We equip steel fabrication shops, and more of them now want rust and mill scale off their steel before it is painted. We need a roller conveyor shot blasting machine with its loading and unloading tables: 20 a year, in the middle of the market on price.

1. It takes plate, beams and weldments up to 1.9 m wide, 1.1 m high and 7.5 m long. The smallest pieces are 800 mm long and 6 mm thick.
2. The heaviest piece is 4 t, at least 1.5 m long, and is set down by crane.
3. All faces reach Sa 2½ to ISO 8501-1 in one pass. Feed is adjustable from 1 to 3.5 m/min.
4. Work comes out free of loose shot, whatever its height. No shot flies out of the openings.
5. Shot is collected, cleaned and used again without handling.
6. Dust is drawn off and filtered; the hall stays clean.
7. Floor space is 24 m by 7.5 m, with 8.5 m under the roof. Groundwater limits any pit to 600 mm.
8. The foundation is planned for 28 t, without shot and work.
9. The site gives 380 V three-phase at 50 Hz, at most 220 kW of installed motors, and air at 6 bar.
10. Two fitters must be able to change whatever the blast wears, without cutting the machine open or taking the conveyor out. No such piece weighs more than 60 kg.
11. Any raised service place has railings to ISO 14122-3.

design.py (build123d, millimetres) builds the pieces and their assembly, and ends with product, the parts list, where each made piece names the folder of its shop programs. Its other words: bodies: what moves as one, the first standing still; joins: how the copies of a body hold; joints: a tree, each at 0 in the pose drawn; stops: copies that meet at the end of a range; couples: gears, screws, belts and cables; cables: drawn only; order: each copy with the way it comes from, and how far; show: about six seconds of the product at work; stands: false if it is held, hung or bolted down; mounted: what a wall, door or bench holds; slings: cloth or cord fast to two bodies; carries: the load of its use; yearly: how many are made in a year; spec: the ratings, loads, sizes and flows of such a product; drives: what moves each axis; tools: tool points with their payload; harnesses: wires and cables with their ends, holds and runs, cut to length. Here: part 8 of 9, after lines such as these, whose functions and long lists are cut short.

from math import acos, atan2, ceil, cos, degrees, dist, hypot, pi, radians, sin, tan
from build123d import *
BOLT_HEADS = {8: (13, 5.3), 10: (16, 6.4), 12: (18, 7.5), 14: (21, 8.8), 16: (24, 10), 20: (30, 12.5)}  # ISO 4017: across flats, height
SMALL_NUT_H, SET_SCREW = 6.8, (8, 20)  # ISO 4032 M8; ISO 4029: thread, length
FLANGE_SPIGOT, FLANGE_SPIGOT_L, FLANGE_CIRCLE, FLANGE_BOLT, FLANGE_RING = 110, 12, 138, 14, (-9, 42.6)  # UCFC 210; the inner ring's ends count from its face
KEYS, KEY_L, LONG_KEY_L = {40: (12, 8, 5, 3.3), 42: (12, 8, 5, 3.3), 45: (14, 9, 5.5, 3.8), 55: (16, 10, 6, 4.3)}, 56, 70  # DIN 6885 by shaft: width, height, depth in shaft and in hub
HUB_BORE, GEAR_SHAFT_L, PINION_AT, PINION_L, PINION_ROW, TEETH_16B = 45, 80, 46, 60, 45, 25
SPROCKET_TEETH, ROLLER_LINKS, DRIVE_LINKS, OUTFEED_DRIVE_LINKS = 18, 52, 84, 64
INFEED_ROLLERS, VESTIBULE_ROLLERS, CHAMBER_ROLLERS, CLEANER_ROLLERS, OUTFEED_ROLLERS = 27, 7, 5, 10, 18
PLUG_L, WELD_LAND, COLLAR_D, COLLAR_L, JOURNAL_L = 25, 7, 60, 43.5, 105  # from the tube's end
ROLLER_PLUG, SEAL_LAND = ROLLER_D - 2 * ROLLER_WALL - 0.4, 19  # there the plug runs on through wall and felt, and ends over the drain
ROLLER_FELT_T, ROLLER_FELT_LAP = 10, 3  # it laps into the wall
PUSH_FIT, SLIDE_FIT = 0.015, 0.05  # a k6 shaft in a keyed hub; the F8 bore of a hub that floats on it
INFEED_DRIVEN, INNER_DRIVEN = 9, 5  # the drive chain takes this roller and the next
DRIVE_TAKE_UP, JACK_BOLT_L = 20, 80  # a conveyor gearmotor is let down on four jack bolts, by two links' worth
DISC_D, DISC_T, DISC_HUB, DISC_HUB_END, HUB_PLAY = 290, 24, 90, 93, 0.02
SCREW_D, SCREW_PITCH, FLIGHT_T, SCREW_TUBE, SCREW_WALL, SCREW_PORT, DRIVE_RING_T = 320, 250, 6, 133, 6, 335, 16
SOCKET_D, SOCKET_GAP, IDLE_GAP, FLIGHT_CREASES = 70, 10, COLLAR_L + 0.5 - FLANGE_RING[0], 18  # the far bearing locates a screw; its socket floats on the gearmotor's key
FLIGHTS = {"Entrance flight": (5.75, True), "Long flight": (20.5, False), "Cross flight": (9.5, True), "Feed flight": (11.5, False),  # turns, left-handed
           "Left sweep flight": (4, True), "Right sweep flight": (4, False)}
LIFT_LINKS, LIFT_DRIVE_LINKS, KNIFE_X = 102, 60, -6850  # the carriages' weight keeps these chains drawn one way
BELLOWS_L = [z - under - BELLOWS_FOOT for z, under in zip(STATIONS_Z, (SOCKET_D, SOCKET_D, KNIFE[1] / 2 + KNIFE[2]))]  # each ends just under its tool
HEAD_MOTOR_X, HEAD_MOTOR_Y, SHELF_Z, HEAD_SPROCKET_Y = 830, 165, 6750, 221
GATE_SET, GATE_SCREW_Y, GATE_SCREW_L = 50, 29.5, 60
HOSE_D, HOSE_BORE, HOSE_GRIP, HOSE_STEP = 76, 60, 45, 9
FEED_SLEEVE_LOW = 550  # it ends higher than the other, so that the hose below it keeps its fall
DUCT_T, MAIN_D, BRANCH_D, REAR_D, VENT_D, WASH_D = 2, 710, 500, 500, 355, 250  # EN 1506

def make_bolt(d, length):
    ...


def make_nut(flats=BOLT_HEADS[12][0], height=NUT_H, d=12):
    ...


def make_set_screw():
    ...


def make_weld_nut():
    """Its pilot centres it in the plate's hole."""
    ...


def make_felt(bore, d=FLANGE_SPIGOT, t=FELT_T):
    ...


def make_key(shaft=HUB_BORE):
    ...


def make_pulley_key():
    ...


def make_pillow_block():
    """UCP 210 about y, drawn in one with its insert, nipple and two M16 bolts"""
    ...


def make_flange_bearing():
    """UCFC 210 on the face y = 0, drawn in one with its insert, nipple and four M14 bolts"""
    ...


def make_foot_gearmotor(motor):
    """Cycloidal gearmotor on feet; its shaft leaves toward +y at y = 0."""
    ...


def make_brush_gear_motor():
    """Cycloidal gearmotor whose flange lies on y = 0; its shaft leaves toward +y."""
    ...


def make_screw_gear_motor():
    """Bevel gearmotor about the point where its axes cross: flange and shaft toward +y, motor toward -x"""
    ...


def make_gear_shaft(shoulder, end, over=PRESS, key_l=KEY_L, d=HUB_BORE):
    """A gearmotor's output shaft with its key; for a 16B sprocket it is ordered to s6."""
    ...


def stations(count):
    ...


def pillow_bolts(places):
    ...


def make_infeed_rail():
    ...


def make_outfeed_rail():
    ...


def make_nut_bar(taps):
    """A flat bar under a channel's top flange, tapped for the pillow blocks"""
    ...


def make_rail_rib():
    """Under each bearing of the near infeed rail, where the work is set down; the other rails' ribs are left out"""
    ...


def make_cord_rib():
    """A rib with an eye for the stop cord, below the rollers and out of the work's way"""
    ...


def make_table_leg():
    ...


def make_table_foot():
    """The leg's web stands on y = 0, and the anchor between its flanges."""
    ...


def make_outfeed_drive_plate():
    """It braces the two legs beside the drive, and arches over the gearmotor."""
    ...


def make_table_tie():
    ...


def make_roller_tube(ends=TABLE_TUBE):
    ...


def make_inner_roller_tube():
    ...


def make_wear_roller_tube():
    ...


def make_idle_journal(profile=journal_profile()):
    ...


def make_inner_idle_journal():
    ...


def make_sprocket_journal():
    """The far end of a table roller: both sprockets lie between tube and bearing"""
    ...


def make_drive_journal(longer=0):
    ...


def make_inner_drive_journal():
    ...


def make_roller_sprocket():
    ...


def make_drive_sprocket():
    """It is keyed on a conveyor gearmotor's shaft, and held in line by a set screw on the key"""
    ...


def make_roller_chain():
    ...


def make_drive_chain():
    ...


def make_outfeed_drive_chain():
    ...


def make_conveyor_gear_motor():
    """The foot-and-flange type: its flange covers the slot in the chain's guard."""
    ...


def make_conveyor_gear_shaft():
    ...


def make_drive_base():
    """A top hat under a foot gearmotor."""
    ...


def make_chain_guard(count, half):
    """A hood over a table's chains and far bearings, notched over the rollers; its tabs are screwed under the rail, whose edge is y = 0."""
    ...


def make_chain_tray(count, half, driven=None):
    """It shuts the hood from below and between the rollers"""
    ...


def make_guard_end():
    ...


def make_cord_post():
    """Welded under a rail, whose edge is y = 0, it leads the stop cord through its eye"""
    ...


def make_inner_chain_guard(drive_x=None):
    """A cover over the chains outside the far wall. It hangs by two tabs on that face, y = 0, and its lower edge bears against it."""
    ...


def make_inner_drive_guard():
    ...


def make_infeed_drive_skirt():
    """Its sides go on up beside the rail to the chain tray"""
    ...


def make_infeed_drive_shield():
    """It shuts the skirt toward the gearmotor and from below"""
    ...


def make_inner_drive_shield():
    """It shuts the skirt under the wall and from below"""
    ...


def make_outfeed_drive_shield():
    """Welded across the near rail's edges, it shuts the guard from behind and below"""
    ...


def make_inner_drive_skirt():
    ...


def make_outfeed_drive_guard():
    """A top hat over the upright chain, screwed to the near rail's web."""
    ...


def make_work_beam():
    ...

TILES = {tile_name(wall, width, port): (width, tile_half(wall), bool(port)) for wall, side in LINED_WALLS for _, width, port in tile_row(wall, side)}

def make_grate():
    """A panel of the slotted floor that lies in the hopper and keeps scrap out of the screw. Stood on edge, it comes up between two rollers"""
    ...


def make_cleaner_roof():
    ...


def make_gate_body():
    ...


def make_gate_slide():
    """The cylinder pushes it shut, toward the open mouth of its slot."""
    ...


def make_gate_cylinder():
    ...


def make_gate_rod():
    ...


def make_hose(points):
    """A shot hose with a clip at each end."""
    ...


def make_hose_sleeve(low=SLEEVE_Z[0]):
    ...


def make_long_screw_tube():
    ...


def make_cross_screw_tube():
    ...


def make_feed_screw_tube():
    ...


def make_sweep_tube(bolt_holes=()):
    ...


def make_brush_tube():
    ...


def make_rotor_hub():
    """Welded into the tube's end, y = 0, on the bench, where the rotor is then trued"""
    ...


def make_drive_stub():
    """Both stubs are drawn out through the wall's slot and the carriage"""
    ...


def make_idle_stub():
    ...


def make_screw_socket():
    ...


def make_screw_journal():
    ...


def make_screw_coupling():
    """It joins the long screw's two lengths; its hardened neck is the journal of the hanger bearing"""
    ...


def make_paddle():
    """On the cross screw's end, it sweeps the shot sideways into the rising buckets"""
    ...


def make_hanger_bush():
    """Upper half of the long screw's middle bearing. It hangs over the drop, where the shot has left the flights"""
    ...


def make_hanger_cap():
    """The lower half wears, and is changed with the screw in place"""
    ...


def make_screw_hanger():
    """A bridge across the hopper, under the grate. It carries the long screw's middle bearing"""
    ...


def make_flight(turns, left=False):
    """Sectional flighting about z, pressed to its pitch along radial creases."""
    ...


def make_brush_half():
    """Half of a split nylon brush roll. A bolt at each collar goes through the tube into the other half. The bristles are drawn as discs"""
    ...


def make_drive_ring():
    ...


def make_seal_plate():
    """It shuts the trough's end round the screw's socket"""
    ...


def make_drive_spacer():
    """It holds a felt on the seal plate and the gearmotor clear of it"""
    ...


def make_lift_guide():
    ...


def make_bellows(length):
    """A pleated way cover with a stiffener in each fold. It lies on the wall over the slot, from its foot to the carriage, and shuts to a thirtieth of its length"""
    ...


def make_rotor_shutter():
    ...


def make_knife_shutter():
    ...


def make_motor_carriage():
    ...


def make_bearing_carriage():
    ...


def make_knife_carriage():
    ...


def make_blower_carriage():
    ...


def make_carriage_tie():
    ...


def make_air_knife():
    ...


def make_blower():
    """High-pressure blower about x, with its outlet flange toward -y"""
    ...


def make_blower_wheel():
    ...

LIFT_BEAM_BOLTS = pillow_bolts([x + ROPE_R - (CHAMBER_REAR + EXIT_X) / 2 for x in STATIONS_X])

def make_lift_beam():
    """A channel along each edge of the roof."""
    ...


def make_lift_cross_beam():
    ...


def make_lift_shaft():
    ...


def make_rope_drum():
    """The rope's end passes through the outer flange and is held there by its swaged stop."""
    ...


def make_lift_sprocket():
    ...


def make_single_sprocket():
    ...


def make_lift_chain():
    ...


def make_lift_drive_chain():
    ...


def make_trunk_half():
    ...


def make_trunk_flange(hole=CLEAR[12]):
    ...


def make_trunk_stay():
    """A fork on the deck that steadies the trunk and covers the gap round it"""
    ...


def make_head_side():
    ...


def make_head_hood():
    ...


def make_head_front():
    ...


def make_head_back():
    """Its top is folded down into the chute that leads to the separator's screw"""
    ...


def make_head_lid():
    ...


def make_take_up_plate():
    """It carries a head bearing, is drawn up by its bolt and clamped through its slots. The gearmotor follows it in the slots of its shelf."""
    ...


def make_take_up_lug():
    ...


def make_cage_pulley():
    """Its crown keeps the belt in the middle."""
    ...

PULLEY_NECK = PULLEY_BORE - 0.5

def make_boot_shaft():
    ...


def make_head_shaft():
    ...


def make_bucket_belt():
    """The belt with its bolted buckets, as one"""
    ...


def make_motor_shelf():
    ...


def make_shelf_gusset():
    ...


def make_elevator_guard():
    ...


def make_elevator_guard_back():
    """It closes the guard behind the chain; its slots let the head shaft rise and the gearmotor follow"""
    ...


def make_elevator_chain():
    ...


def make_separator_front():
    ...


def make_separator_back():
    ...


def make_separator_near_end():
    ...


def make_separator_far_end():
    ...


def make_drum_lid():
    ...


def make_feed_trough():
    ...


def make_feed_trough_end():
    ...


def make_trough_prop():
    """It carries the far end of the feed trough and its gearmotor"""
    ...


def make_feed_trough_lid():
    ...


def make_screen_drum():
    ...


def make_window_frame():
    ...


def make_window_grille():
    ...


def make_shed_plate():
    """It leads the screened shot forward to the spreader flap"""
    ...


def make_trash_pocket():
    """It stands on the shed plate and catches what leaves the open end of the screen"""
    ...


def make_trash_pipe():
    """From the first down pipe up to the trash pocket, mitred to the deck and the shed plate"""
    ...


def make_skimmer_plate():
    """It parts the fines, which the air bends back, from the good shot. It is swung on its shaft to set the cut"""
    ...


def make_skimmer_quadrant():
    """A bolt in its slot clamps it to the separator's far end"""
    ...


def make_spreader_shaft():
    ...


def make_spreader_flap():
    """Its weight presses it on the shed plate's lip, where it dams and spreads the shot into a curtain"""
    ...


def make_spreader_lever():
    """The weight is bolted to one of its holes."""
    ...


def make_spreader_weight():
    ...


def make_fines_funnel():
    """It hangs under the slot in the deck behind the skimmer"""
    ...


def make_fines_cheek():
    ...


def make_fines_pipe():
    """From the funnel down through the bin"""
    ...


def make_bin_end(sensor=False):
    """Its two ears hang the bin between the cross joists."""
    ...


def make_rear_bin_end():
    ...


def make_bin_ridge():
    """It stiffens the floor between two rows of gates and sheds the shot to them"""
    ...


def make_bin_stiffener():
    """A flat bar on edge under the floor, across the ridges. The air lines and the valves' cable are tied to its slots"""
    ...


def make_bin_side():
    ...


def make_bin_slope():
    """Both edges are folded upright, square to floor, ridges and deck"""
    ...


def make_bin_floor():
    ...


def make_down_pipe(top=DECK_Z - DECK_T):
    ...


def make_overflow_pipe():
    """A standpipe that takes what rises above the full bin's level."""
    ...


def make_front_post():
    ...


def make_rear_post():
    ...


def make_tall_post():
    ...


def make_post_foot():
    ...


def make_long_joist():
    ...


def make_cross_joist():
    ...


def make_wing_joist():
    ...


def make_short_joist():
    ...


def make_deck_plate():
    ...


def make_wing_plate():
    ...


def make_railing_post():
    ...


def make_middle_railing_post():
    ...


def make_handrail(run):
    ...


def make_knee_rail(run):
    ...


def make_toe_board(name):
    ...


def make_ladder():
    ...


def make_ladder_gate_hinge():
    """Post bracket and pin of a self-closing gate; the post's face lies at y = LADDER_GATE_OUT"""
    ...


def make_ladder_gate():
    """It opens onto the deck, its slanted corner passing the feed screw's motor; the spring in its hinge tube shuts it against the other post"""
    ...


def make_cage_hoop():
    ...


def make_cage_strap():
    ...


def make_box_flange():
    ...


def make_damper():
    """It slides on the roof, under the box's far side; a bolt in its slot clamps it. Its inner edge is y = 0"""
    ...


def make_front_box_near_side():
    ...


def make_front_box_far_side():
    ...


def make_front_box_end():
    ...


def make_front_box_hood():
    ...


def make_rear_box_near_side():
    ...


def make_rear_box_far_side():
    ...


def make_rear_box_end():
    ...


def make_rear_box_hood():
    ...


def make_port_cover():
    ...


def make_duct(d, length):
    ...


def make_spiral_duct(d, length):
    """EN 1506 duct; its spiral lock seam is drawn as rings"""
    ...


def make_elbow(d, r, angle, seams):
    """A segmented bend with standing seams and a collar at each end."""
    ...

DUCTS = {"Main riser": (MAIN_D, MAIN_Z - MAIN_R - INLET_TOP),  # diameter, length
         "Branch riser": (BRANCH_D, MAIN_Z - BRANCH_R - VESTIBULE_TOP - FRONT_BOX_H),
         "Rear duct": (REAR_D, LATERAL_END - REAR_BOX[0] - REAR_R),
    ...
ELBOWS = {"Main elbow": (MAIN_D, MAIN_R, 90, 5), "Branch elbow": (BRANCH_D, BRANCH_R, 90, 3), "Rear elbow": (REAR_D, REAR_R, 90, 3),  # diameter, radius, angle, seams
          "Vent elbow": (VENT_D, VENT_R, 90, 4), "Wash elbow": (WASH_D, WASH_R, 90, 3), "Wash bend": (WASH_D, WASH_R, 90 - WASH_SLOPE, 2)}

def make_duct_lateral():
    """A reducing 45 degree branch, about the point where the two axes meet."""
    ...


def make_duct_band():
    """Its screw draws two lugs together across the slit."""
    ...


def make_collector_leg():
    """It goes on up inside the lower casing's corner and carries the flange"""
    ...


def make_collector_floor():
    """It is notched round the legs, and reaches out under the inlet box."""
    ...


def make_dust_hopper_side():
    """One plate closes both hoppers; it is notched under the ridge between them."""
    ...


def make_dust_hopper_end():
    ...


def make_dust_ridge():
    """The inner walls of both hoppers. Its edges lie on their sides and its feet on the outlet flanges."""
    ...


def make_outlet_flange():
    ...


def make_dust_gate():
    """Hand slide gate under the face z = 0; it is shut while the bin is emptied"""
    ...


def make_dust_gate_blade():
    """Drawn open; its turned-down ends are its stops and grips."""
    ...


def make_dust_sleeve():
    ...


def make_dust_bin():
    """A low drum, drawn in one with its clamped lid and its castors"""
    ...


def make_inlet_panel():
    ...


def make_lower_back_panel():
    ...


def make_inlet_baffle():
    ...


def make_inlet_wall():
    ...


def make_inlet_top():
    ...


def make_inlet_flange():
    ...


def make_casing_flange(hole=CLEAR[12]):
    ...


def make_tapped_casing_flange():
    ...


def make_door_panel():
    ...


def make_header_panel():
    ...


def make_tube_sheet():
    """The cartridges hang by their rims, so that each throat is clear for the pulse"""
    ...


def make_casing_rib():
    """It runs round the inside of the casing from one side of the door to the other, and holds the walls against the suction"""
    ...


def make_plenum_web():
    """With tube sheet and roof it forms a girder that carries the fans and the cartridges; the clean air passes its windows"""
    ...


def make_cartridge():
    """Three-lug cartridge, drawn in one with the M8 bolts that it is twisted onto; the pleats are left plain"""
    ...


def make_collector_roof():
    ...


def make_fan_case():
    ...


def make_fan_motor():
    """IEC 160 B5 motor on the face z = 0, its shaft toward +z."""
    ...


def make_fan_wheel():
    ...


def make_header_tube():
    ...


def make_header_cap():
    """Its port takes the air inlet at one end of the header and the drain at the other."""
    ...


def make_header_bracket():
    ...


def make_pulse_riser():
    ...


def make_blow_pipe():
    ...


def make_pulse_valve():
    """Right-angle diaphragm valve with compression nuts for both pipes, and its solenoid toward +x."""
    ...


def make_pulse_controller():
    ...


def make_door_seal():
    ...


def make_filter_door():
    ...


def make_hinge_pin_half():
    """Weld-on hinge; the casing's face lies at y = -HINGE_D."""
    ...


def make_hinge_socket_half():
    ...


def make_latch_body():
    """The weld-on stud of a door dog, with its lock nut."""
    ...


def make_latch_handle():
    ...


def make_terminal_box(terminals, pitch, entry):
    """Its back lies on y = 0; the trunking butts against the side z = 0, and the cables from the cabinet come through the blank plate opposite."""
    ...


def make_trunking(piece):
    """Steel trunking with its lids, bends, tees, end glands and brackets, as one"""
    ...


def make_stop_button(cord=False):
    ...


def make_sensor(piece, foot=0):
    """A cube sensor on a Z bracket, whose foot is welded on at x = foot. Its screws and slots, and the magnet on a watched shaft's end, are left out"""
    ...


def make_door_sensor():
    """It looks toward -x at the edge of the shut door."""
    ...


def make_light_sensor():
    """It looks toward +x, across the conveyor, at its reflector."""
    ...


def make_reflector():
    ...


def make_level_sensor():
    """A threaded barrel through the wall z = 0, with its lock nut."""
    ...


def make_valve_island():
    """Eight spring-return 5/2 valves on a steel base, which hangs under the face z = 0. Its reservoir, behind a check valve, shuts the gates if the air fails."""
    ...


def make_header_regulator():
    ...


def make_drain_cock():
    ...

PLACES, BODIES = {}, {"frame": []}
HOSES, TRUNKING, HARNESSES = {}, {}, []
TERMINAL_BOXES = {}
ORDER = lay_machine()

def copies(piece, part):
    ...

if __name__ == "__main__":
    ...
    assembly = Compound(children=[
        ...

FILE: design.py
        *copies("Entrance flight", make_flight(*FLIGHTS["Entrance flight"])),  # Entrance flight
        *copies("Screw coupling", make_screw_coupling()),  # Screw coupling
        *copies("Hanger bush", make_hanger_bush()),  # Hanger bush
        *copies("Hanger cap", make_hanger_cap()),  # Hanger cap
        *copies("Screw hanger", make_screw_hanger()),  # Screw hanger
        *copies("Grate", make_grate()),  # Grate
        *copies("Long flight", make_flight(*FLIGHTS["Long flight"])),  # Long flight
        *copies("Drive ring", make_drive_ring()),  # Drive ring
        *copies("Seal plate", make_seal_plate()),  # Seal plate
        *copies("Long screw tube", make_long_screw_tube()),  # Long screw tube
        *copies("Screw socket", make_screw_socket()),  # Screw socket
        *copies("Screw journal", make_screw_journal()),  # Screw journal
        *copies("Screw gear motor", make_screw_gear_motor()),  # Screw gear motor
        *copies("Screw gear shaft", make_gear_shaft(0, GEAR_SHAFT_L, PUSH_FIT, LONG_KEY_L)),  # Screw gear shaft
        *copies("Flange bearing", make_flange_bearing()),  # Flange bearing
        *copies("Socket felt", make_felt(SOCKET_D)),  # Socket felt
        *copies("Drive spacer", make_drive_spacer()),  # Drive spacer
        *copies("Journal felt", make_felt(COLLAR_D)),  # Journal felt
        *copies("Paddle", make_paddle()),  # Paddle
        *copies("Cross flight", make_flight(*FLIGHTS["Cross flight"])),  # Cross flight
        *copies("Cross screw tube", make_cross_screw_tube()),  # Cross screw tube
        *copies("Motor carriage", make_motor_carriage()),  # Motor carriage
        *copies("Bearing carriage", make_bearing_carriage()),  # Bearing carriage
        *copies("Carriage tie", make_carriage_tie()),  # Carriage tie
        *copies("Rotor shutter", make_rotor_shutter()),  # Rotor shutter
        *copies("Left sweep flight", make_flight(*FLIGHTS["Left sweep flight"])),  # Left sweep flight
        *copies("Right sweep flight", make_flight(*FLIGHTS["Right sweep flight"])),  # Right sweep flight
        *copies("Sweep tube", make_sweep_tube()),  # Sweep tube
        *copies("Rotor hub", make_rotor_hub()),  # Rotor hub
        *copies("Drive stub", make_drive_stub()),  # Drive stub
        *copies("Idle stub", make_idle_stub()),  # Idle stub
        *copies("Brush gear motor", make_brush_gear_motor()),  # Brush gear motor
        *copies("Brush gear shaft", make_gear_shaft(0, GEAR_SHAFT_L, PUSH_FIT, LONG_KEY_L)),  # Brush gear shaft
        *copies("Lift guide", make_lift_guide()),  # Lift guide
        *copies("Sweep bellows", make_bellows(BELLOWS_L[0])),  # Sweep bellows
        *copies("Lift shaft", make_lift_shaft()),  # Lift shaft
        *copies("Lift sprocket", make_lift_sprocket()),  # Lift sprocket
        *copies("Rope drum", make_rope_drum()),  # Rope drum
        *copies("Key", make_key()),  # Key
        *copies("Pillow block", make_pillow_block()),  # Pillow block
        *copies("Brush half", make_brush_half()),  # Brush half
        *copies("Brush tube", make_brush_tube()),  # Brush tube
        *copies("Brush bellows", make_bellows(BELLOWS_L[1])),  # Brush bellows
        *copies("Knife carriage", make_knife_carriage()),  # Knife carriage
        *copies("Blower carriage", make_blower_carriage()),  # Blower carriage
        *copies("Air knife", make_air_knife()),  # Air knife
        *copies("Knife shutter", make_knife_shutter()),  # Knife shutter
        *copies("Blower", make_blower()),  # Blower
        *copies("Blower wheel", make_blower_wheel()),  # Blower wheel
        *copies("Knife bellows", make_bellows(BELLOWS_L[2])),  # Knife bellows
        *copies("Cleaner roof", make_cleaner_roof()),  # Cleaner roof
        *copies("Lift beam", make_lift_beam()),  # Lift beam
        *copies("Lift nut bar", make_nut_bar(LIFT_BEAM_BOLTS)),  # Lift nut bar
        *copies("Lift cross beam", make_lift_cross_beam()),  # Lift cross beam
        *copies("Drive base", make_drive_base()),  # Drive base
        *copies("Lift gear motor", make_foot_gearmotor("Lift gear motor")),  # Lift gear motor
        *copies("Lift gear shaft", make_gear_shaft(PINION_AT, PINION_AT + PINION_L)),  # Lift gear shaft
        *copies("Single sprocket", make_single_sprocket()),  # Single sprocket
        *copies("Lift drive chain", make_lift_drive_chain()),  # Lift drive chain
        *copies("Lift chain", make_lift_chain()),  # Lift chain
        *copies("Inner roller tube", make_inner_roller_tube()),  # Inner roller tube
        *copies("Inner idle journal", make_inner_idle_journal()),  # Inner idle journal
        *copies("Inner drive journal", make_inner_drive_journal()),  # Inner drive journal
        *copies("Roller sprocket", make_roller_sprocket()),  # Roller sprocket
        *copies("Drive sprocket", make_drive_sprocket()),  # Drive sprocket
        *copies("Set screw", make_set_screw()),  # Set screw
        *copies("Roller felt", make_felt(ROLLER_PLUG, FLANGE_SPIGOT + 0.4, ROLLER_FELT_T)),  # Roller felt
        *copies("Wear roller tube", make_wear_roller_tube()),  # Wear roller tube
        *copies("Roller chain", make_roller_chain()),  # Roller chain
        *copies("Drive chain", make_drive_chain()),  # Drive chain
        *copies("Chamber bearing", make_flange_bearing()),  # Chamber bearing
        *copies("Inner drive guard", make_inner_drive_guard()),  # Inner drive guard
        *copies("Inner chain guard", make_inner_chain_guard()),  # Inner chain guard
        *copies("Inner drive skirt", make_inner_drive_skirt()),  # Inner drive skirt
        *copies("Inner drive shield", make_inner_drive_shield()),  # Inner drive shield
        *copies("Conveyor gear motor", make_conveyor_gear_motor()),  # Conveyor gear motor
        *copies("Conveyor gear shaft", make_conveyor_gear_shaft()),  # Conveyor gear shaft
        *copies("Infeed rail", make_infeed_rail()),  # Infeed rail
        *copies("Rail rib", make_rail_rib()),  # Rail rib
        *copies("Cord rib", make_cord_rib()),  # Cord rib
        *copies("Table foot", make_table_foot()),  # Table foot
        *copies("Table leg", make_table_leg()),  # Table leg
        *copies("Table tie", make_table_tie()),  # Table tie
        *copies("Roller tube", make_roller_tube()),  # Roller tube
        *copies("Idle journal", make_idle_journal()),  # Idle journal
        *copies("Sprocket journal", make_sprocket_journal()),  # Sprocket journal
        *copies("Infeed rear chain guard", make_chain_guard(INFEED_ROLLERS, 0)),  # Infeed rear chain guard
        *copies("Infeed front chain guard", make_chain_guard(INFEED_ROLLERS, 1)),  # Infeed front chain guard
        *copies("Infeed rear chain tray", make_chain_tray(INFEED_ROLLERS, 0, INFEED_DRIVEN)),  # Infeed rear chain tray
        *copies("Infeed front chain tray", make_chain_tray(INFEED_ROLLERS, 1)),  # Infeed front chain tray
        *copies("Guard end", make_guard_end()),  # Guard end
        *copies("Infeed nut bar", make_nut_bar(pillow_bolts(stations(INFEED_ROLLERS)))),  # Infeed nut bar
        *copies("Infeed drive skirt", make_infeed_drive_skirt()),  # Infeed drive skirt
        *copies("Infeed drive shield", make_infeed_drive_shield()),  # Infeed drive shield
        *copies("Outfeed rail", make_outfeed_rail()),  # Outfeed rail
        *copies("Drive journal", make_drive_journal()),  # Drive journal
        *copies("Outfeed rear chain guard", make_chain_guard(OUTFEED_ROLLERS, 0)),  # Outfeed rear chain guard
        *copies("Outfeed front chain guard", make_chain_guard(OUTFEED_ROLLERS, 1)),  # Outfeed front chain guard
        *copies("Outfeed rear chain tray", make_chain_tray(OUTFEED_ROLLERS, 0)),  # Outfeed rear chain tray
        *copies("Outfeed front chain tray", make_chain_tray(OUTFEED_ROLLERS, 1)),  # Outfeed front chain tray
        *copies("Outfeed nut bar", make_nut_bar(pillow_bolts(stations(OUTFEED_ROLLERS)))),  # Outfeed nut bar
        *copies("Outfeed drive plate", make_outfeed_drive_plate()),  # Outfeed drive plate
        *copies("Outfeed drive chain", make_outfeed_drive_chain()),  # Outfeed drive chain
        *copies("Outfeed drive guard", make_outfeed_drive_guard()),  # Outfeed drive guard
        *copies("Outfeed drive shield", make_outfeed_drive_shield()),  # Outfeed drive shield
        *copies("Gate body", make_gate_body()),  # Gate body
        *copies("Gate slide", make_gate_slide()),  # Gate slide
        *copies("Gate cylinder", make_gate_cylinder()),  # Gate cylinder
        *copies("Gate rod", make_gate_rod()),  # Gate rod
        *copies("Roof hose", make_hose(HOSES["Roof hose"])),  # Roof hose
        *copies("Near shoulder hose", make_hose(HOSES["Near shoulder hose"])),  # Near shoulder hose
        *copies("Near wall hose", make_hose(HOSES["Near wall hose"])),  # Near wall hose
        *copies("Near hopper hose", make_hose(HOSES["Near hopper hose"])),  # Near hopper hose
        *copies("Far shoulder hose", make_hose(HOSES["Far shoulder hose"])),  # Far shoulder hose
        *copies("Far wall hose", make_hose(HOSES["Far wall hose"])),  # Far wall hose
        *copies("Far hopper hose", make_hose(HOSES["Far hopper hose"])),  # Far hopper hose
        *copies("Rear hopper hose", make_hose(HOSES["Rear hopper hose"])),  # Rear hopper hose
        *copies("Trash hose", make_hose(HOSES["Trash hose"])),  # Trash hose
        *copies("Fines hose", make_hose(HOSES["Fines hose"])),  # Fines hose
        *copies("Overflow hose", make_hose(HOSES["Overflow hose"])),  # Overflow hose
        *copies("Feed sleeve", make_hose_sleeve(FEED_SLEEVE_LOW)),  # Feed sleeve
        *copies("Hose sleeve", make_hose_sleeve()),  # Hose sleeve
        *copies("Valve island", make_valve_island()),  # Valve island
        *copies("Front post", make_front_post()),  # Front post
        *copies("Rear post", make_rear_post()),  # Rear post
        *copies("Post foot", make_post_foot()),  # Post foot
        *copies("Tall post", make_tall_post()),  # Tall post
        *copies("Long joist", make_long_joist()),  # Long joist
        *copies("Cross joist", make_cross_joist()),  # Cross joist
        *copies("Short joist", make_short_joist()),  # Short joist
        *copies("Wing joist", make_wing_joist()),  # Wing joist
        *copies("Deck plate", make_deck_plate()),  # Deck plate
        *copies("Wing plate", make_wing_plate()),  # Wing plate
        *copies("Bin floor", make_bin_floor()),  # Bin floor
        *copies("Rear bin end", make_rear_bin_end()),  # Rear bin end
        *copies("Bin end", make_bin_end()),  # Bin end
        *copies("Bin side", make_bin_side()),  # Bin side
        *copies("Bin slope", make_bin_slope()),  # Bin slope
        *copies("Down pipe", make_down_pipe()),  # Down pipe
        *copies("Fines pipe", make_fines_pipe()),  # Fines pipe
        *copies("Overflow pipe", make_overflow_pipe()),  # Overflow pipe
        *copies("Fines funnel", make_fines_funnel()),  # Fines funnel
        *copies("Fines cheek", make_fines_cheek()),  # Fines cheek
        *copies("Bin ridge", make_bin_ridge()),  # Bin ridge
        *copies("Level sensor", make_level_sensor()),  # Level sensor
        *copies("Bin stiffener", make_bin_stiffener()),  # Bin stiffener
        *copies("Separator near end", make_separator_near_end()),  # Separator near end
        *copies("Separator far end", make_separator_far_end()),  # Separator far end
        *copies("Separator back", make_separator_back()),  # Separator back
        *copies("Separator front", make_separator_front()),  # Separator front
        *copies("Shed plate", make_shed_plate()),  # Shed plate
        *copies("Skimmer plate", make_skimmer_plate()),  # Skimmer plate
        *copies("Skimmer quadrant", make_skimmer_quadrant()),  # Skimmer quadrant
        *copies("Window frame", make_window_frame()),  # Window frame
        *copies("Window grille", make_window_grille()),  # Window grille
        *copies("Feed trough", make_feed_trough()),  # Feed trough
        *copies("Feed trough end", make_feed_trough_end()),  # Feed trough end
        *copies("Feed trough lid", make_feed_trough_lid()),  # Feed trough lid
        *copies("Spreader shaft", make_spreader_shaft()),  # Spreader shaft
        *copies("Spreader flap", make_spreader_flap()),  # Spreader flap
        *copies("Spreader lever", make_spreader_lever()),  # Spreader lever
        *copies("Spreader weight", make_spreader_weight()),  # Spreader weight
        *copies("Trash pipe", make_trash_pipe()),  # Trash pipe
        *copies("Trash pocket", make_trash_pocket()),  # Trash pocket
        *copies("Trough prop", make_trough_prop()),  # Trough prop
        *copies("Screen drum", make_screen_drum()),  # Screen drum
        *copies("Feed flight", make_flight(*FLIGHTS["Feed flight"])),  # Feed flight
        *copies("Feed screw tube", make_feed_screw_tube()),  # Feed screw tube
        *copies("Drum lid", make_drum_lid()),  # Drum lid
        *copies("Cage pulley", make_cage_pulley()),  # Cage pulley
        *copies("Boot shaft", make_boot_shaft()),  # Boot shaft
        *copies("Pulley key", make_pulley_key()),  # Pulley key
        *copies("Boot felt", make_felt(PULLEY_NECK)),  # Boot felt
        *copies("Trunk half", make_trunk_half()),  # Trunk half
        *copies("Trunk flange", make_trunk_flange()),  # Trunk flange
        *copies("Trunk stay", make_trunk_stay()),  # Trunk stay
        *copies("Head side", make_head_side()),  # Head side
        *copies("Head hood", make_head_hood()),  # Head hood
        *copies("Head back", make_head_back()),  # Head back
        *copies("Head front", make_head_front()),  # Head front
        *copies("Take up lug", make_take_up_lug()),  # Take up lug
        *copies("Motor shelf", make_motor_shelf()),  # Motor shelf
        *copies("Shelf gusset", make_shelf_gusset()),  # Shelf gusset
        *copies("Weld nut M12", make_weld_nut()),  # Weld nut M12
        *copies("Head shaft", make_head_shaft()),  # Head shaft
        *copies("Take up plate", make_take_up_plate()),  # Take up plate
        *copies("Elevator gear motor", make_foot_gearmotor("Elevator gear motor")),  # Elevator gear motor
        *copies("Elevator gear shaft", make_gear_shaft(HEAD_SPROCKET_Y - HEAD_MOTOR_Y, HEAD_SPROCKET_Y - HEAD_MOTOR_Y + PINION_L)),  # Elevator gear shaft
        *copies("Elevator chain", make_elevator_chain()),  # Elevator chain
        *copies("Bucket belt", make_bucket_belt()),  # Bucket belt
        *copies("Nut M12", make_nut()),  # Nut M12
        *copies("Nut M8", make_nut(BOLT_HEADS[8][0], SMALL_NUT_H, 8)),  # Nut M8
        *copies("Elevator guard back", make_elevator_guard_back()),  # Elevator guard back
        *copies("Elevator guard", make_elevator_guard()),  # Elevator guard
        *copies("Head lid", make_head_lid()),  # Head lid
        *copies("Collector leg", make_collector_leg()),  # Collector leg
        *copies("Collector floor", make_collector_floor()),  # Collector floor
        *copies("Dust hopper side", make_dust_hopper_side()),  # Dust hopper side
        *copies("Dust ridge", make_dust_ridge()),  # Dust ridge
        *copies("Outlet flange", make_outlet_flange()),  # Outlet flange
        *copies("Dust hopper end", make_dust_hopper_end()),  # Dust hopper end
        *copies("Dust gate", make_dust_gate()),  # Dust gate
        *copies("Dust gate blade", make_dust_gate_blade()),  # Dust gate blade
        *copies("Dust sleeve", make_dust_sleeve()),  # Dust sleeve
        *copies("Dust bin", make_dust_bin()),  # Dust bin
        *copies("Inlet panel", make_inlet_panel()),  # Inlet panel
        *copies("Lower back panel", make_lower_back_panel()),  # Lower back panel
        *copies("Inlet baffle", make_inlet_baffle()),  # Inlet baffle
        *copies("Tapped casing flange", make_tapped_casing_flange()),  # Tapped casing flange
        *copies("Inlet wall", make_inlet_wall()),  # Inlet wall
        *copies("Inlet top", make_inlet_top()),  # Inlet top
        *copies("Inlet flange", make_inlet_flange()),  # Inlet flange
        *copies("Header panel", make_header_panel()),  # Header panel
        *copies("Door panel", make_door_panel()),  # Door panel
        *copies("Casing flange", make_casing_flange()),  # Casing flange
        *copies("Tube sheet", make_tube_sheet()),  # Tube sheet
        *copies("Collector roof", make_collector_roof()),  # Collector roof
        *copies("Blow pipe", make_blow_pipe()),  # Blow pipe
        *copies("Header tube", make_header_tube()),  # Header tube
        *copies("Header cap", make_header_cap()),  # Header cap
        *copies("Header bracket", make_header_bracket()),  # Header bracket
        *copies("Pulse riser", make_pulse_riser()),  # Pulse riser
        *copies("Pulse valve", make_pulse_valve()),  # Pulse valve
        *copies("Casing rib", make_casing_rib()),  # Casing rib
        *copies("Plenum web", make_plenum_web()),  # Plenum web
        *copies("Hinge pin half", make_hinge_pin_half()),  # Hinge pin half
        *copies("Hinge socket half", make_hinge_socket_half()),  # Hinge socket half
        *copies("Filter door", make_filter_door()),  # Filter door
        *copies("Latch body", make_latch_body()),  # Latch body
        *copies("Latch handle", make_latch_handle()),  # Latch handle
        *copies("Door seal", make_door_seal()),  # Door seal
        *copies("Door sensor", make_door_sensor()),  # Door sensor
        *copies("Cartridge", make_cartridge()),  # Cartridge
        *copies("Pulse controller", make_pulse_controller()),  # Pulse controller
        *copies("Fan case", make_fan_case()),  # Fan case
        *copies("Fan motor", make_fan_motor()),  # Fan motor
        *copies("Fan wheel", make_fan_wheel()),  # Fan wheel
        *copies("Speed sensor", make_sensor("Speed sensor", -100)),  # Speed sensor
        *copies("Drain cock", make_drain_cock()),  # Drain cock
        *copies("Header regulator", make_header_regulator()),  # Header regulator
        *copies("Cord post", make_cord_post()),  # Cord post
        *copies("Cord switch", make_stop_button(cord=True)),  # Cord switch
        *copies("Reflector", make_reflector()),  # Reflector
        *copies("Stop button", make_stop_button()),  # Stop button
        *copies("Light sensor", make_light_sensor()),  # Light sensor
        *copies("Blast trunking", make_trunking("Blast trunking")),  # Blast trunking
        *copies("Roof trunking", make_trunking("Roof trunking")),  # Roof trunking
        *copies("Pit trunking", make_trunking("Pit trunking")),  # Pit trunking
        *copies("Blast terminal box", make_terminal_box(*TERMINAL_BOXES["Blast"])),  # Blast terminal box
        *copies("Lift limit", make_sensor("Lift limit")),  # Lift limit
        *copies("Cleaner trunking", make_trunking("Cleaner trunking")),  # Cleaner trunking
        *copies("Brush trunking", make_trunking("Brush trunking")),  # Brush trunking
        *copies("Cleaner terminal box", make_terminal_box(*TERMINAL_BOXES["Cleaner"])),  # Cleaner terminal box
        *copies("Elevator trunking", make_trunking("Elevator trunking")),  # Elevator trunking
        *copies("Elevator terminal box", make_terminal_box(*TERMINAL_BOXES["Elevator"])),  # Elevator terminal box
        *copies("Collector trunking", make_trunking("Collector trunking")),  # Collector trunking
        *copies("Collector terminal box", make_terminal_box(*TERMINAL_BOXES["Collector"])),  # Collector terminal box
        *copies("Front box near side", make_front_box_near_side()),  # Front box near side
        *copies("Front box far side", make_front_box_far_side()),  # Front box far side
        *copies("Front box end", make_front_box_end()),  # Front box end
        *copies("Front box hood", make_front_box_hood()),  # Front box hood
        *copies("Box flange", make_box_flange()),  # Box flange
        *copies("Damper", make_damper()),  # Damper
        *copies("Rear box near side", make_rear_box_near_side()),  # Rear box near side
        *copies("Rear box far side", make_rear_box_far_side()),  # Rear box far side
        *copies("Rear box end", make_rear_box_end()),  # Rear box end
        *copies("Rear box hood", make_rear_box_hood()),  # Rear box hood
        *copies("Port cover", make_port_cover()),  # Port cover
        *copies("Duct lateral", make_duct_lateral()),  # Duct lateral
        *copies("Main riser", make_duct(*DUCTS["Main riser"])),  # Main riser
        *copies("Duct band", make_duct_band()),  # Duct band
        *copies("Main elbow", make_elbow(*ELBOWS["Main elbow"])),  # Main elbow
        *copies("Branch riser", make_duct(*DUCTS["Branch riser"])),  # Branch riser
        *copies("Branch elbow", make_elbow(*ELBOWS["Branch elbow"])),  # Branch elbow
        *copies("Rear duct", make_spiral_duct(*DUCTS["Rear duct"])),  # Rear duct
        *copies("Rear elbow", make_elbow(*ELBOWS["Rear elbow"])),  # Rear elbow
        *copies("Rear duct stub", make_duct(*DUCTS["Rear duct stub"])),  # Rear duct stub
        *copies("Vent riser", make_duct(*DUCTS["Vent riser"])),  # Vent riser

        *copies("Vent elbow", make_elbow(*ELBOWS["Vent elbow"])),  # Vent elbow
        *copies("Wash duct", make_duct(*DUCTS["Wash duct"])),  # Wash duct
        *copies("Wash elbow", make_elbow(*ELBOWS["Wash elbow"])),  # Wash elbow
        *copies("Wash slant", make_duct(*DUCTS["Wash slant"])),  # Wash slant
        *copies("Wash bend", make_elbow(*ELBOWS["Wash bend"])),  # Wash bend
        *copies("Railing post", make_railing_post()),  # Railing post
        *copies("Middle railing post", make_middle_railing_post()),  # Middle railing post
        *copies("Front knee rail", make_knee_rail("Front")),  # Front knee rail
        *copies("Front handrail", make_handrail("Front")),  # Front handrail
        *copies("Wing knee rail", make_knee_rail("Wing")),  # Wing knee rail
        *copies("Wing handrail", make_handrail("Wing")),  # Wing handrail
        *copies("Rear knee rail", make_knee_rail("Rear")),  # Rear knee rail
        *copies("Rear handrail", make_handrail("Rear")),  # Rear handrail
        *copies("Near knee rail", make_knee_rail("Near")),  # Near knee rail
        *copies("Near handrail", make_handrail("Near")),  # Near handrail
        *copies("Step knee rail", make_knee_rail("Step")),  # Step knee rail
        *copies("Step handrail", make_handrail("Step")),  # Step handrail
        *copies("Duct side knee rail", make_knee_rail("Duct side")),  # Duct side knee rail
        *copies("Duct side handrail", make_handrail("Duct side")),  # Duct side handrail
        *copies("Far knee rail", make_knee_rail("Far")),  # Far knee rail
        *copies("Far handrail", make_handrail("Far")),  # Far handrail
        *copies("Front toe board", make_toe_board("Front")),  # Front toe board
        *copies("Wing toe board", make_toe_board("Wing")),  # Wing toe board
        *copies("Rear toe board", make_toe_board("Rear")),  # Rear toe board
        *copies("Ladder", make_ladder()),  # Ladder
        *copies("Cage hoop", make_cage_hoop()),  # Cage hoop
        *copies("Ladder gate hinge", make_ladder_gate_hinge()),  # Ladder gate hinge
        *copies("Ladder gate", make_ladder_gate()),  # Ladder gate
        *copies("Cage strap", make_cage_strap()),  # Cage strap
        *copies("Work beam", make_work_beam()),  # Work beam
        *copies("Bolt M10x16", make_bolt(10, 16)),  # Bolt M10x16
        *copies("Bolt M10x20", make_bolt(10, 20)),  # Bolt M10x20
        *copies("Bolt M10x30", make_bolt(10, 30)),  # Bolt M10x30
        *copies("Bolt M10x35", make_bolt(10, 35)),  # Bolt M10x35
        *copies("Bolt M12x160", make_bolt(12, 160)),  # Bolt M12x160
        *copies("Bolt M12x25", make_bolt(12, 25)),  # Bolt M12x25
        *copies("Bolt M12x30", make_bolt(12, 30)),  # Bolt M12x30
        *copies("Bolt M12x50", make_bolt(12, 50)),  # Bolt M12x50
        *copies("Bolt M12x65", make_bolt(12, 65)),  # Bolt M12x65
        *copies("Bolt M12x80", make_bolt(12, JACK_BOLT_L)),  # Bolt M12x80
        *copies("Bolt M8x60", make_bolt(8, GATE_SCREW_L)),  # Bolt M8x60
        *copies("Bolt M16x30", make_bolt(16, 30)),  # Bolt M16x30
        *copies("Bolt M16x40", make_bolt(16, 40)),  # Bolt M16x40
        *copies("Bolt M8x12", make_bolt(8, 12)),  # Bolt M8x12
        *copies("Bolt M8x16", make_bolt(8, 16)),  # Bolt M8x16
    ])


# ======== Product
BLUE, YELLOW, RAIL_YELLOW, GUARD_YELLOW = "#0f86cf paint", "#e9b416 paint", "#e3b655 paint", "#a89572 paint"
FRAME_GREY, MOTOR_GREY, BEARING_GREY, BLACK = "#4a4e57 paint", "#414c5a paint", "#77817c paint", "#26272b paint"
MILD, WEAR = "mild steel S235", "wear steel 450 HB"


def made(material, finish, *pieces):
    return {piece: {"folder": piece.lower().replace(" ", "_"), "material": material, "finish": finish} for piece in pieces}


def bought(name, finish, material="steel", **grams):
    """One bought part or unit; each keyword is a piece of it, with its mass or None."""
    return {piece.replace("_", " "): {"bought": name, "material": material, "finish": finish, **({"grams": g} if g else {})} for piece, g in grams.items()}


def ending(*words):
    return [piece for piece in PLACES if piece.endswith(words)]


def thread(d, pitch, start, end, male=True):
    return {"male": male, "d": d, "pitch": pitch, "from": list(start), "to": list(end)}


PIECES = {
    **made(MILD, BLUE, *PLACES),  # whatever the lines below don't name
    **made(MILD, YELLOW, "Wheel base", *ending(" wheel case"), "Wheel back plate", "Wheel lid", "Inner chain guard", "Inner drive guard", "Inner drive skirt"),
    **made(MILD, RAIL_YELLOW, *ending("handrail", "knee rail", "toe board", "ailing post"), "Cage hoop", "Cage strap"),
    **made(MILD, GUARD_YELLOW, *ending("rear chain guard", "front chain guard")),
    **made(MILD, FRAME_GREY, *ending("joist", "carriage"), "Deck plate", "Wing plate", "Outfeed drive guard", "Carriage tie", "Air knife"),
    **made(MILD, BLACK, "Lift beam", "Lift cross beam", "Window grille", "Port cover"),
    **made(MILD, "#6f8296 paint", "Guide strip", *ending("shutter"), "Elevator guard", "Elevator guard back"),
    **made(MILD, "steel", "Roller tube", "Inner roller tube", "Screen drum", "Spreader flap", "Spreader shaft", "Shed plate", "Skimmer plate", "Grate"),
    **made("structural steel S355", "steel", *ending("journal", "screw tube"), "Brush tube", "Sweep tube", "Screw socket", "Paddle", "Rotor hub", "Drive stub", "Idle stub"),
    **made("steel C45", "blackened steel", *ending("sprocket"), "Head shaft", "Boot shaft", "Gate slide"),
    **made("steel C45", "steel", "Screw coupling"),
    **made("steel C45", BLACK, "Lift shaft"),
    **made(WEAR, "steel", *TILES, *ending(" liner"), "Screw canopy", "Wear roller tube", "Inlet baffle"),
    **made("alloy steel 42CrMo4", "steel", "Wheel disc", "Centring plate"),
    **made("tool steel D2", "steel", "Blade", "Impeller", "Control cage", "End liner", "Top liner"),
    **made("cast iron GJL-300", BLACK, "Rope drum", "Cage pulley"),
    **made("cast iron GJL-300", BEARING_GREY, "Feed spout"),
    **made("cast steel", BLUE, "Gate body"),
    **made("galvanised steel DX51D", "zinc steel", *DUCTS),
    **made("rubber NR", "#2c2d34 rubber", "Curtain", "Short curtain"),
    **made("foam", "black rubber", "Door seal"),
    **{piece: {"bought": f"ISO4017 {piece[5:]}"} for piece in PLACES if piece.startswith("Bolt")},
    **{piece: {"bought": f"galvanised segmented bend {d}, {angle} degrees", "material": "steel", "finish": "zinc steel"} for piece, (d, _, angle, _) in ELBOWS.items()},
    **{piece: {"bought": f"screw flighting {SCREW_D} x {SCREW_PITCH}, {turns} turns, {'left' if left else 'right'} hand", "material": "steel", "finish": "steel"}
       for piece, (turns, left) in FLIGHTS.items()},
    **{piece: {"bought": f"shot hose {HOSE_BORE} x {HOSE_D} with a hose clip at each end, {sum(map(dist, way, way[1:])):.0f} long", "material": "rubber", "finish": "#7b7688 rubber"}
       for piece, way in HOSES.items()},
    "Nut M12": {"bought": "ISO4032 M12"},
    "Nut M8": {"bought": "ISO4032 M8"},
    **bought("cup point set screw DIN 916 M8 x 20", "blackened steel", Set_screw=None),
    **bought("weld nut DIN 929 M12", "steel", Weld_nut_M12=None),
    **bought("liner bolt M12 with a cast chromium iron cap", "steel", Liner_bolt=None),
    **{f"{piece} felt": {"bought": f"felt sealing ring for a shaft of {d}", "material": "felt", "finish": "felt"}
       for piece, d in (("Hub", DISC_HUB), ("Socket", SOCKET_D), ("Journal", COLLAR_D), ("Boot", PULLEY_NECK), ("Roller", ROLLER_PLUG))},
    **{piece: {"bought": "pleated way cover 150 wide of coated fabric, with stiffeners and bonded end plates", "material": "fabric", "finish": "#56606c plastic", "grams": 400}
       for piece in ending("bellows")},
    **bought("hard iron hanger bearing 75 x 60, upper half", "steel", "cast iron", Hanger_bush=None),
    **bought("hard iron hanger bearing 75 x 60, lower half", "steel", "cast iron", Hanger_cap=None),
    **bought("galvanised reducing branch 710, 500, 500", "zinc steel", Duct_lateral=None),
    **bought(f"galvanised spiral duct {REAR_D}, EN 1506", "zinc steel", Rear_duct=None),
    **bought("duct clamp band 710", "zinc steel", Duct_band=None),
    **bought("parallel key DIN 6885 14 x 9 x 56", "steel", Key=None),
    **bought("parallel key DIN 6885 16 x 10 x 56", "steel", Pulley_key=None),
    **bought("pillow block bearing UCP210 with two M16 bolts", BEARING_GREY, "cast iron", Pillow_block=2900),
    **bought("flange bearing UCFC210 with four M14 bolts", BLUE, "cast iron", Flange_bearing=3000),
    **bought("flange bearing UCFC210, triple-lip seals, with four M14 bolts", "#46565a paint", "cast iron", Chamber_bearing=3000),
    **bought(f"roller chain 12B, {ROLLER_LINKS} links", "blackened steel", Roller_chain=1150),
    **bought(f"roller chain 12B, {DRIVE_LINKS} links", "blackened steel", Drive_chain=1860),
    **bought(f"roller chain 12B, {OUTFEED_DRIVE_LINKS} links", "blackened steel", Outfeed_drive_chain=1410),
    **bought(f"roller chain 16B, {LIFT_LINKS} links", "blackened steel", Lift_chain=7030),
    **bought(f"roller chain 16B, {LIFT_DRIVE_LINKS} links", "blackened steel", Lift_drive_chain=4100),
    **bought("roller chain 16B, 92 links", "blackened steel", Elevator_chain=6300),
    **bought("elevator belt 280 x 10 with 62 pressed buckets", "black rubber", "rubber", Bucket_belt=230000),
    **bought("cycloidal gear motor 0.75 kW 380 V, 121:1, foot and flange, keyed shaft 40 x 80", MOTOR_GREY, Conveyor_gear_motor=68000, Conveyor_gear_shaft=3500),
    **bought("cycloidal gear motor 1.5 kW 380 V with brake, 385:1", FRAME_GREY, Lift_gear_motor=95000, Lift_gear_shaft=4300),
    **bought("cycloidal gear motor 7.5 kW 380 V with backstop, 23:1", MOTOR_GREY, Elevator_gear_motor=150000, Elevator_gear_shaft=4700),
    **bought("bevel gear motor 5.5 kW 380 V, 23:1", MOTOR_GREY, Screw_gear_motor=125000, Screw_gear_shaft=3700),
    **bought("flange gear motor 2.2 kW 380 V, 11:1", MOTOR_GREY, Brush_gear_motor=62000, Brush_gear_shaft=3700),
    **bought("motor IEC 160M B5 15 kW 380 V 2940 rpm", MOTOR_GREY, Wheel_motor=112000, Wheel_motor_shaft=7000),
    **bought("centrifugal fan with motor 15 kW 380 V, 13000 m3/h", BLUE, Fan_case=105000, Fan_wheel=32000),
    **bought("centrifugal fan with motor 15 kW 380 V, 13000 m3/h", "#626b7c paint", Fan_motor=115000),
    **bought("high-pressure blower with motor 5.5 kW 380 V", BLUE, Blower=88000, Blower_wheel=10000),
    **bought("hand slide gate 200 with blade seals", BLUE, Dust_gate=None, Dust_gate_blade=None),
    **bought("rubber sleeve 200 with a hose clip at each end", "black rubber", "rubber", Dust_sleeve=None),
    **bought("steel dust bin 60 l with clamped lid, on castors", BLUE, Dust_bin=None),
    **bought("self-closing ladder safety gate with spring hinge, weld-on", RAIL_YELLOW, Ladder_gate_hinge=None, Ladder_gate=None),
    **bought("air cylinder 32 x 55, double-acting", BLUE, "aluminium", Gate_cylinder=380, Gate_rod=170),
    **bought("pulse diaphragm valve 1 1/2 in, 24 V DC, with clamp nuts", "#74909f paint", "aluminium", Pulse_valve=1600),
    **bought("pulse controller 220 V, 4 isolated outputs of 24 V DC", "#a9b4c0 plastic", "ABS", Pulse_controller=900),
    **bought("polyester filter cartridge 325 x 900, three lugs, with its M8 bolts", "white plastic", "PET", Cartridge=6500),
    **bought("half shell of a split nylon brush roll 530 x 2100, with steel collars", "black plastic", "PA6", Brush_half=29000),
    **bought("weld-on hinge 20 x 120", BLUE, Hinge_pin_half=None, Hinge_socket_half=None),
    **bought("weld-on door dog latch", BLACK, Latch_body=None, Latch_handle=None),
    **bought("fixed steel ladder 500 x 6180", RAIL_YELLOW, Ladder=48000),
    **{f"{name} terminal box": {"bought": f"weld-on steel terminal box IP65 with earth stud, toothed lock washer and {terminals} rail terminals", "material": "steel", "finish": BLUE, "grams": 4000 + 110 * terminals}
       for name, (terminals, *_) in TERMINAL_BOXES.items()},
    **{piece: {"bought": f"steel cable trunking with fittings and glands, {sum((b - a).length for a, b, *_, whole in lengths if whole) / 1000:.1f} m", "material": "steel", "finish": BLUE}
       for piece, (lengths, _, _) in TRUNKING.items()},
    **bought("emergency stop button 24 V, two break contacts, in a weld-on steel box", YELLOW, Stop_button=600),
    **bought("emergency stop pull-cord switch 24 V, two break contacts, in a weld-on steel box", YELLOW, Cord_switch=700),
    **bought("laser retro-reflective sensor 24 V on a weld-on bracket", BLACK, Light_sensor=350),
    **bought("prism reflector on a weld-on bracket", BLACK, Reflector=None),
    **bought("inductive limit switch 24 V on a weld-on bracket", BLACK, Lift_limit=400),
    **bought("shaft speed sensor 24 V on a weld-on bracket", BLACK, Speed_sensor=450),
    **bought("inductive safety interlock sensor 24 V on a weld-on bracket", YELLOW, Door_sensor=350),
    **bought("inductive level sensor M30 24 V with lock nut", "zinc steel", Level_sensor=180),
    **bought("valve island 24 V, eight 5/2 valves, with dump valve, filter regulator, check valve and 1.5 l reservoir, on a weld-on base", BLACK, Valve_island=4800),
    **bought("filter regulator G1/2 with dump valve, 6 bar", BLACK, "aluminium", Header_regulator=900),
    **bought("ball drain cock G1/2", "brass", "brass", Drain_cock=150),
    "Work beam": {"bought": "welded H beam 800 x 300 x 7500", "material": "steel", "finish": "#5d5042 paint", "prop": True},
}
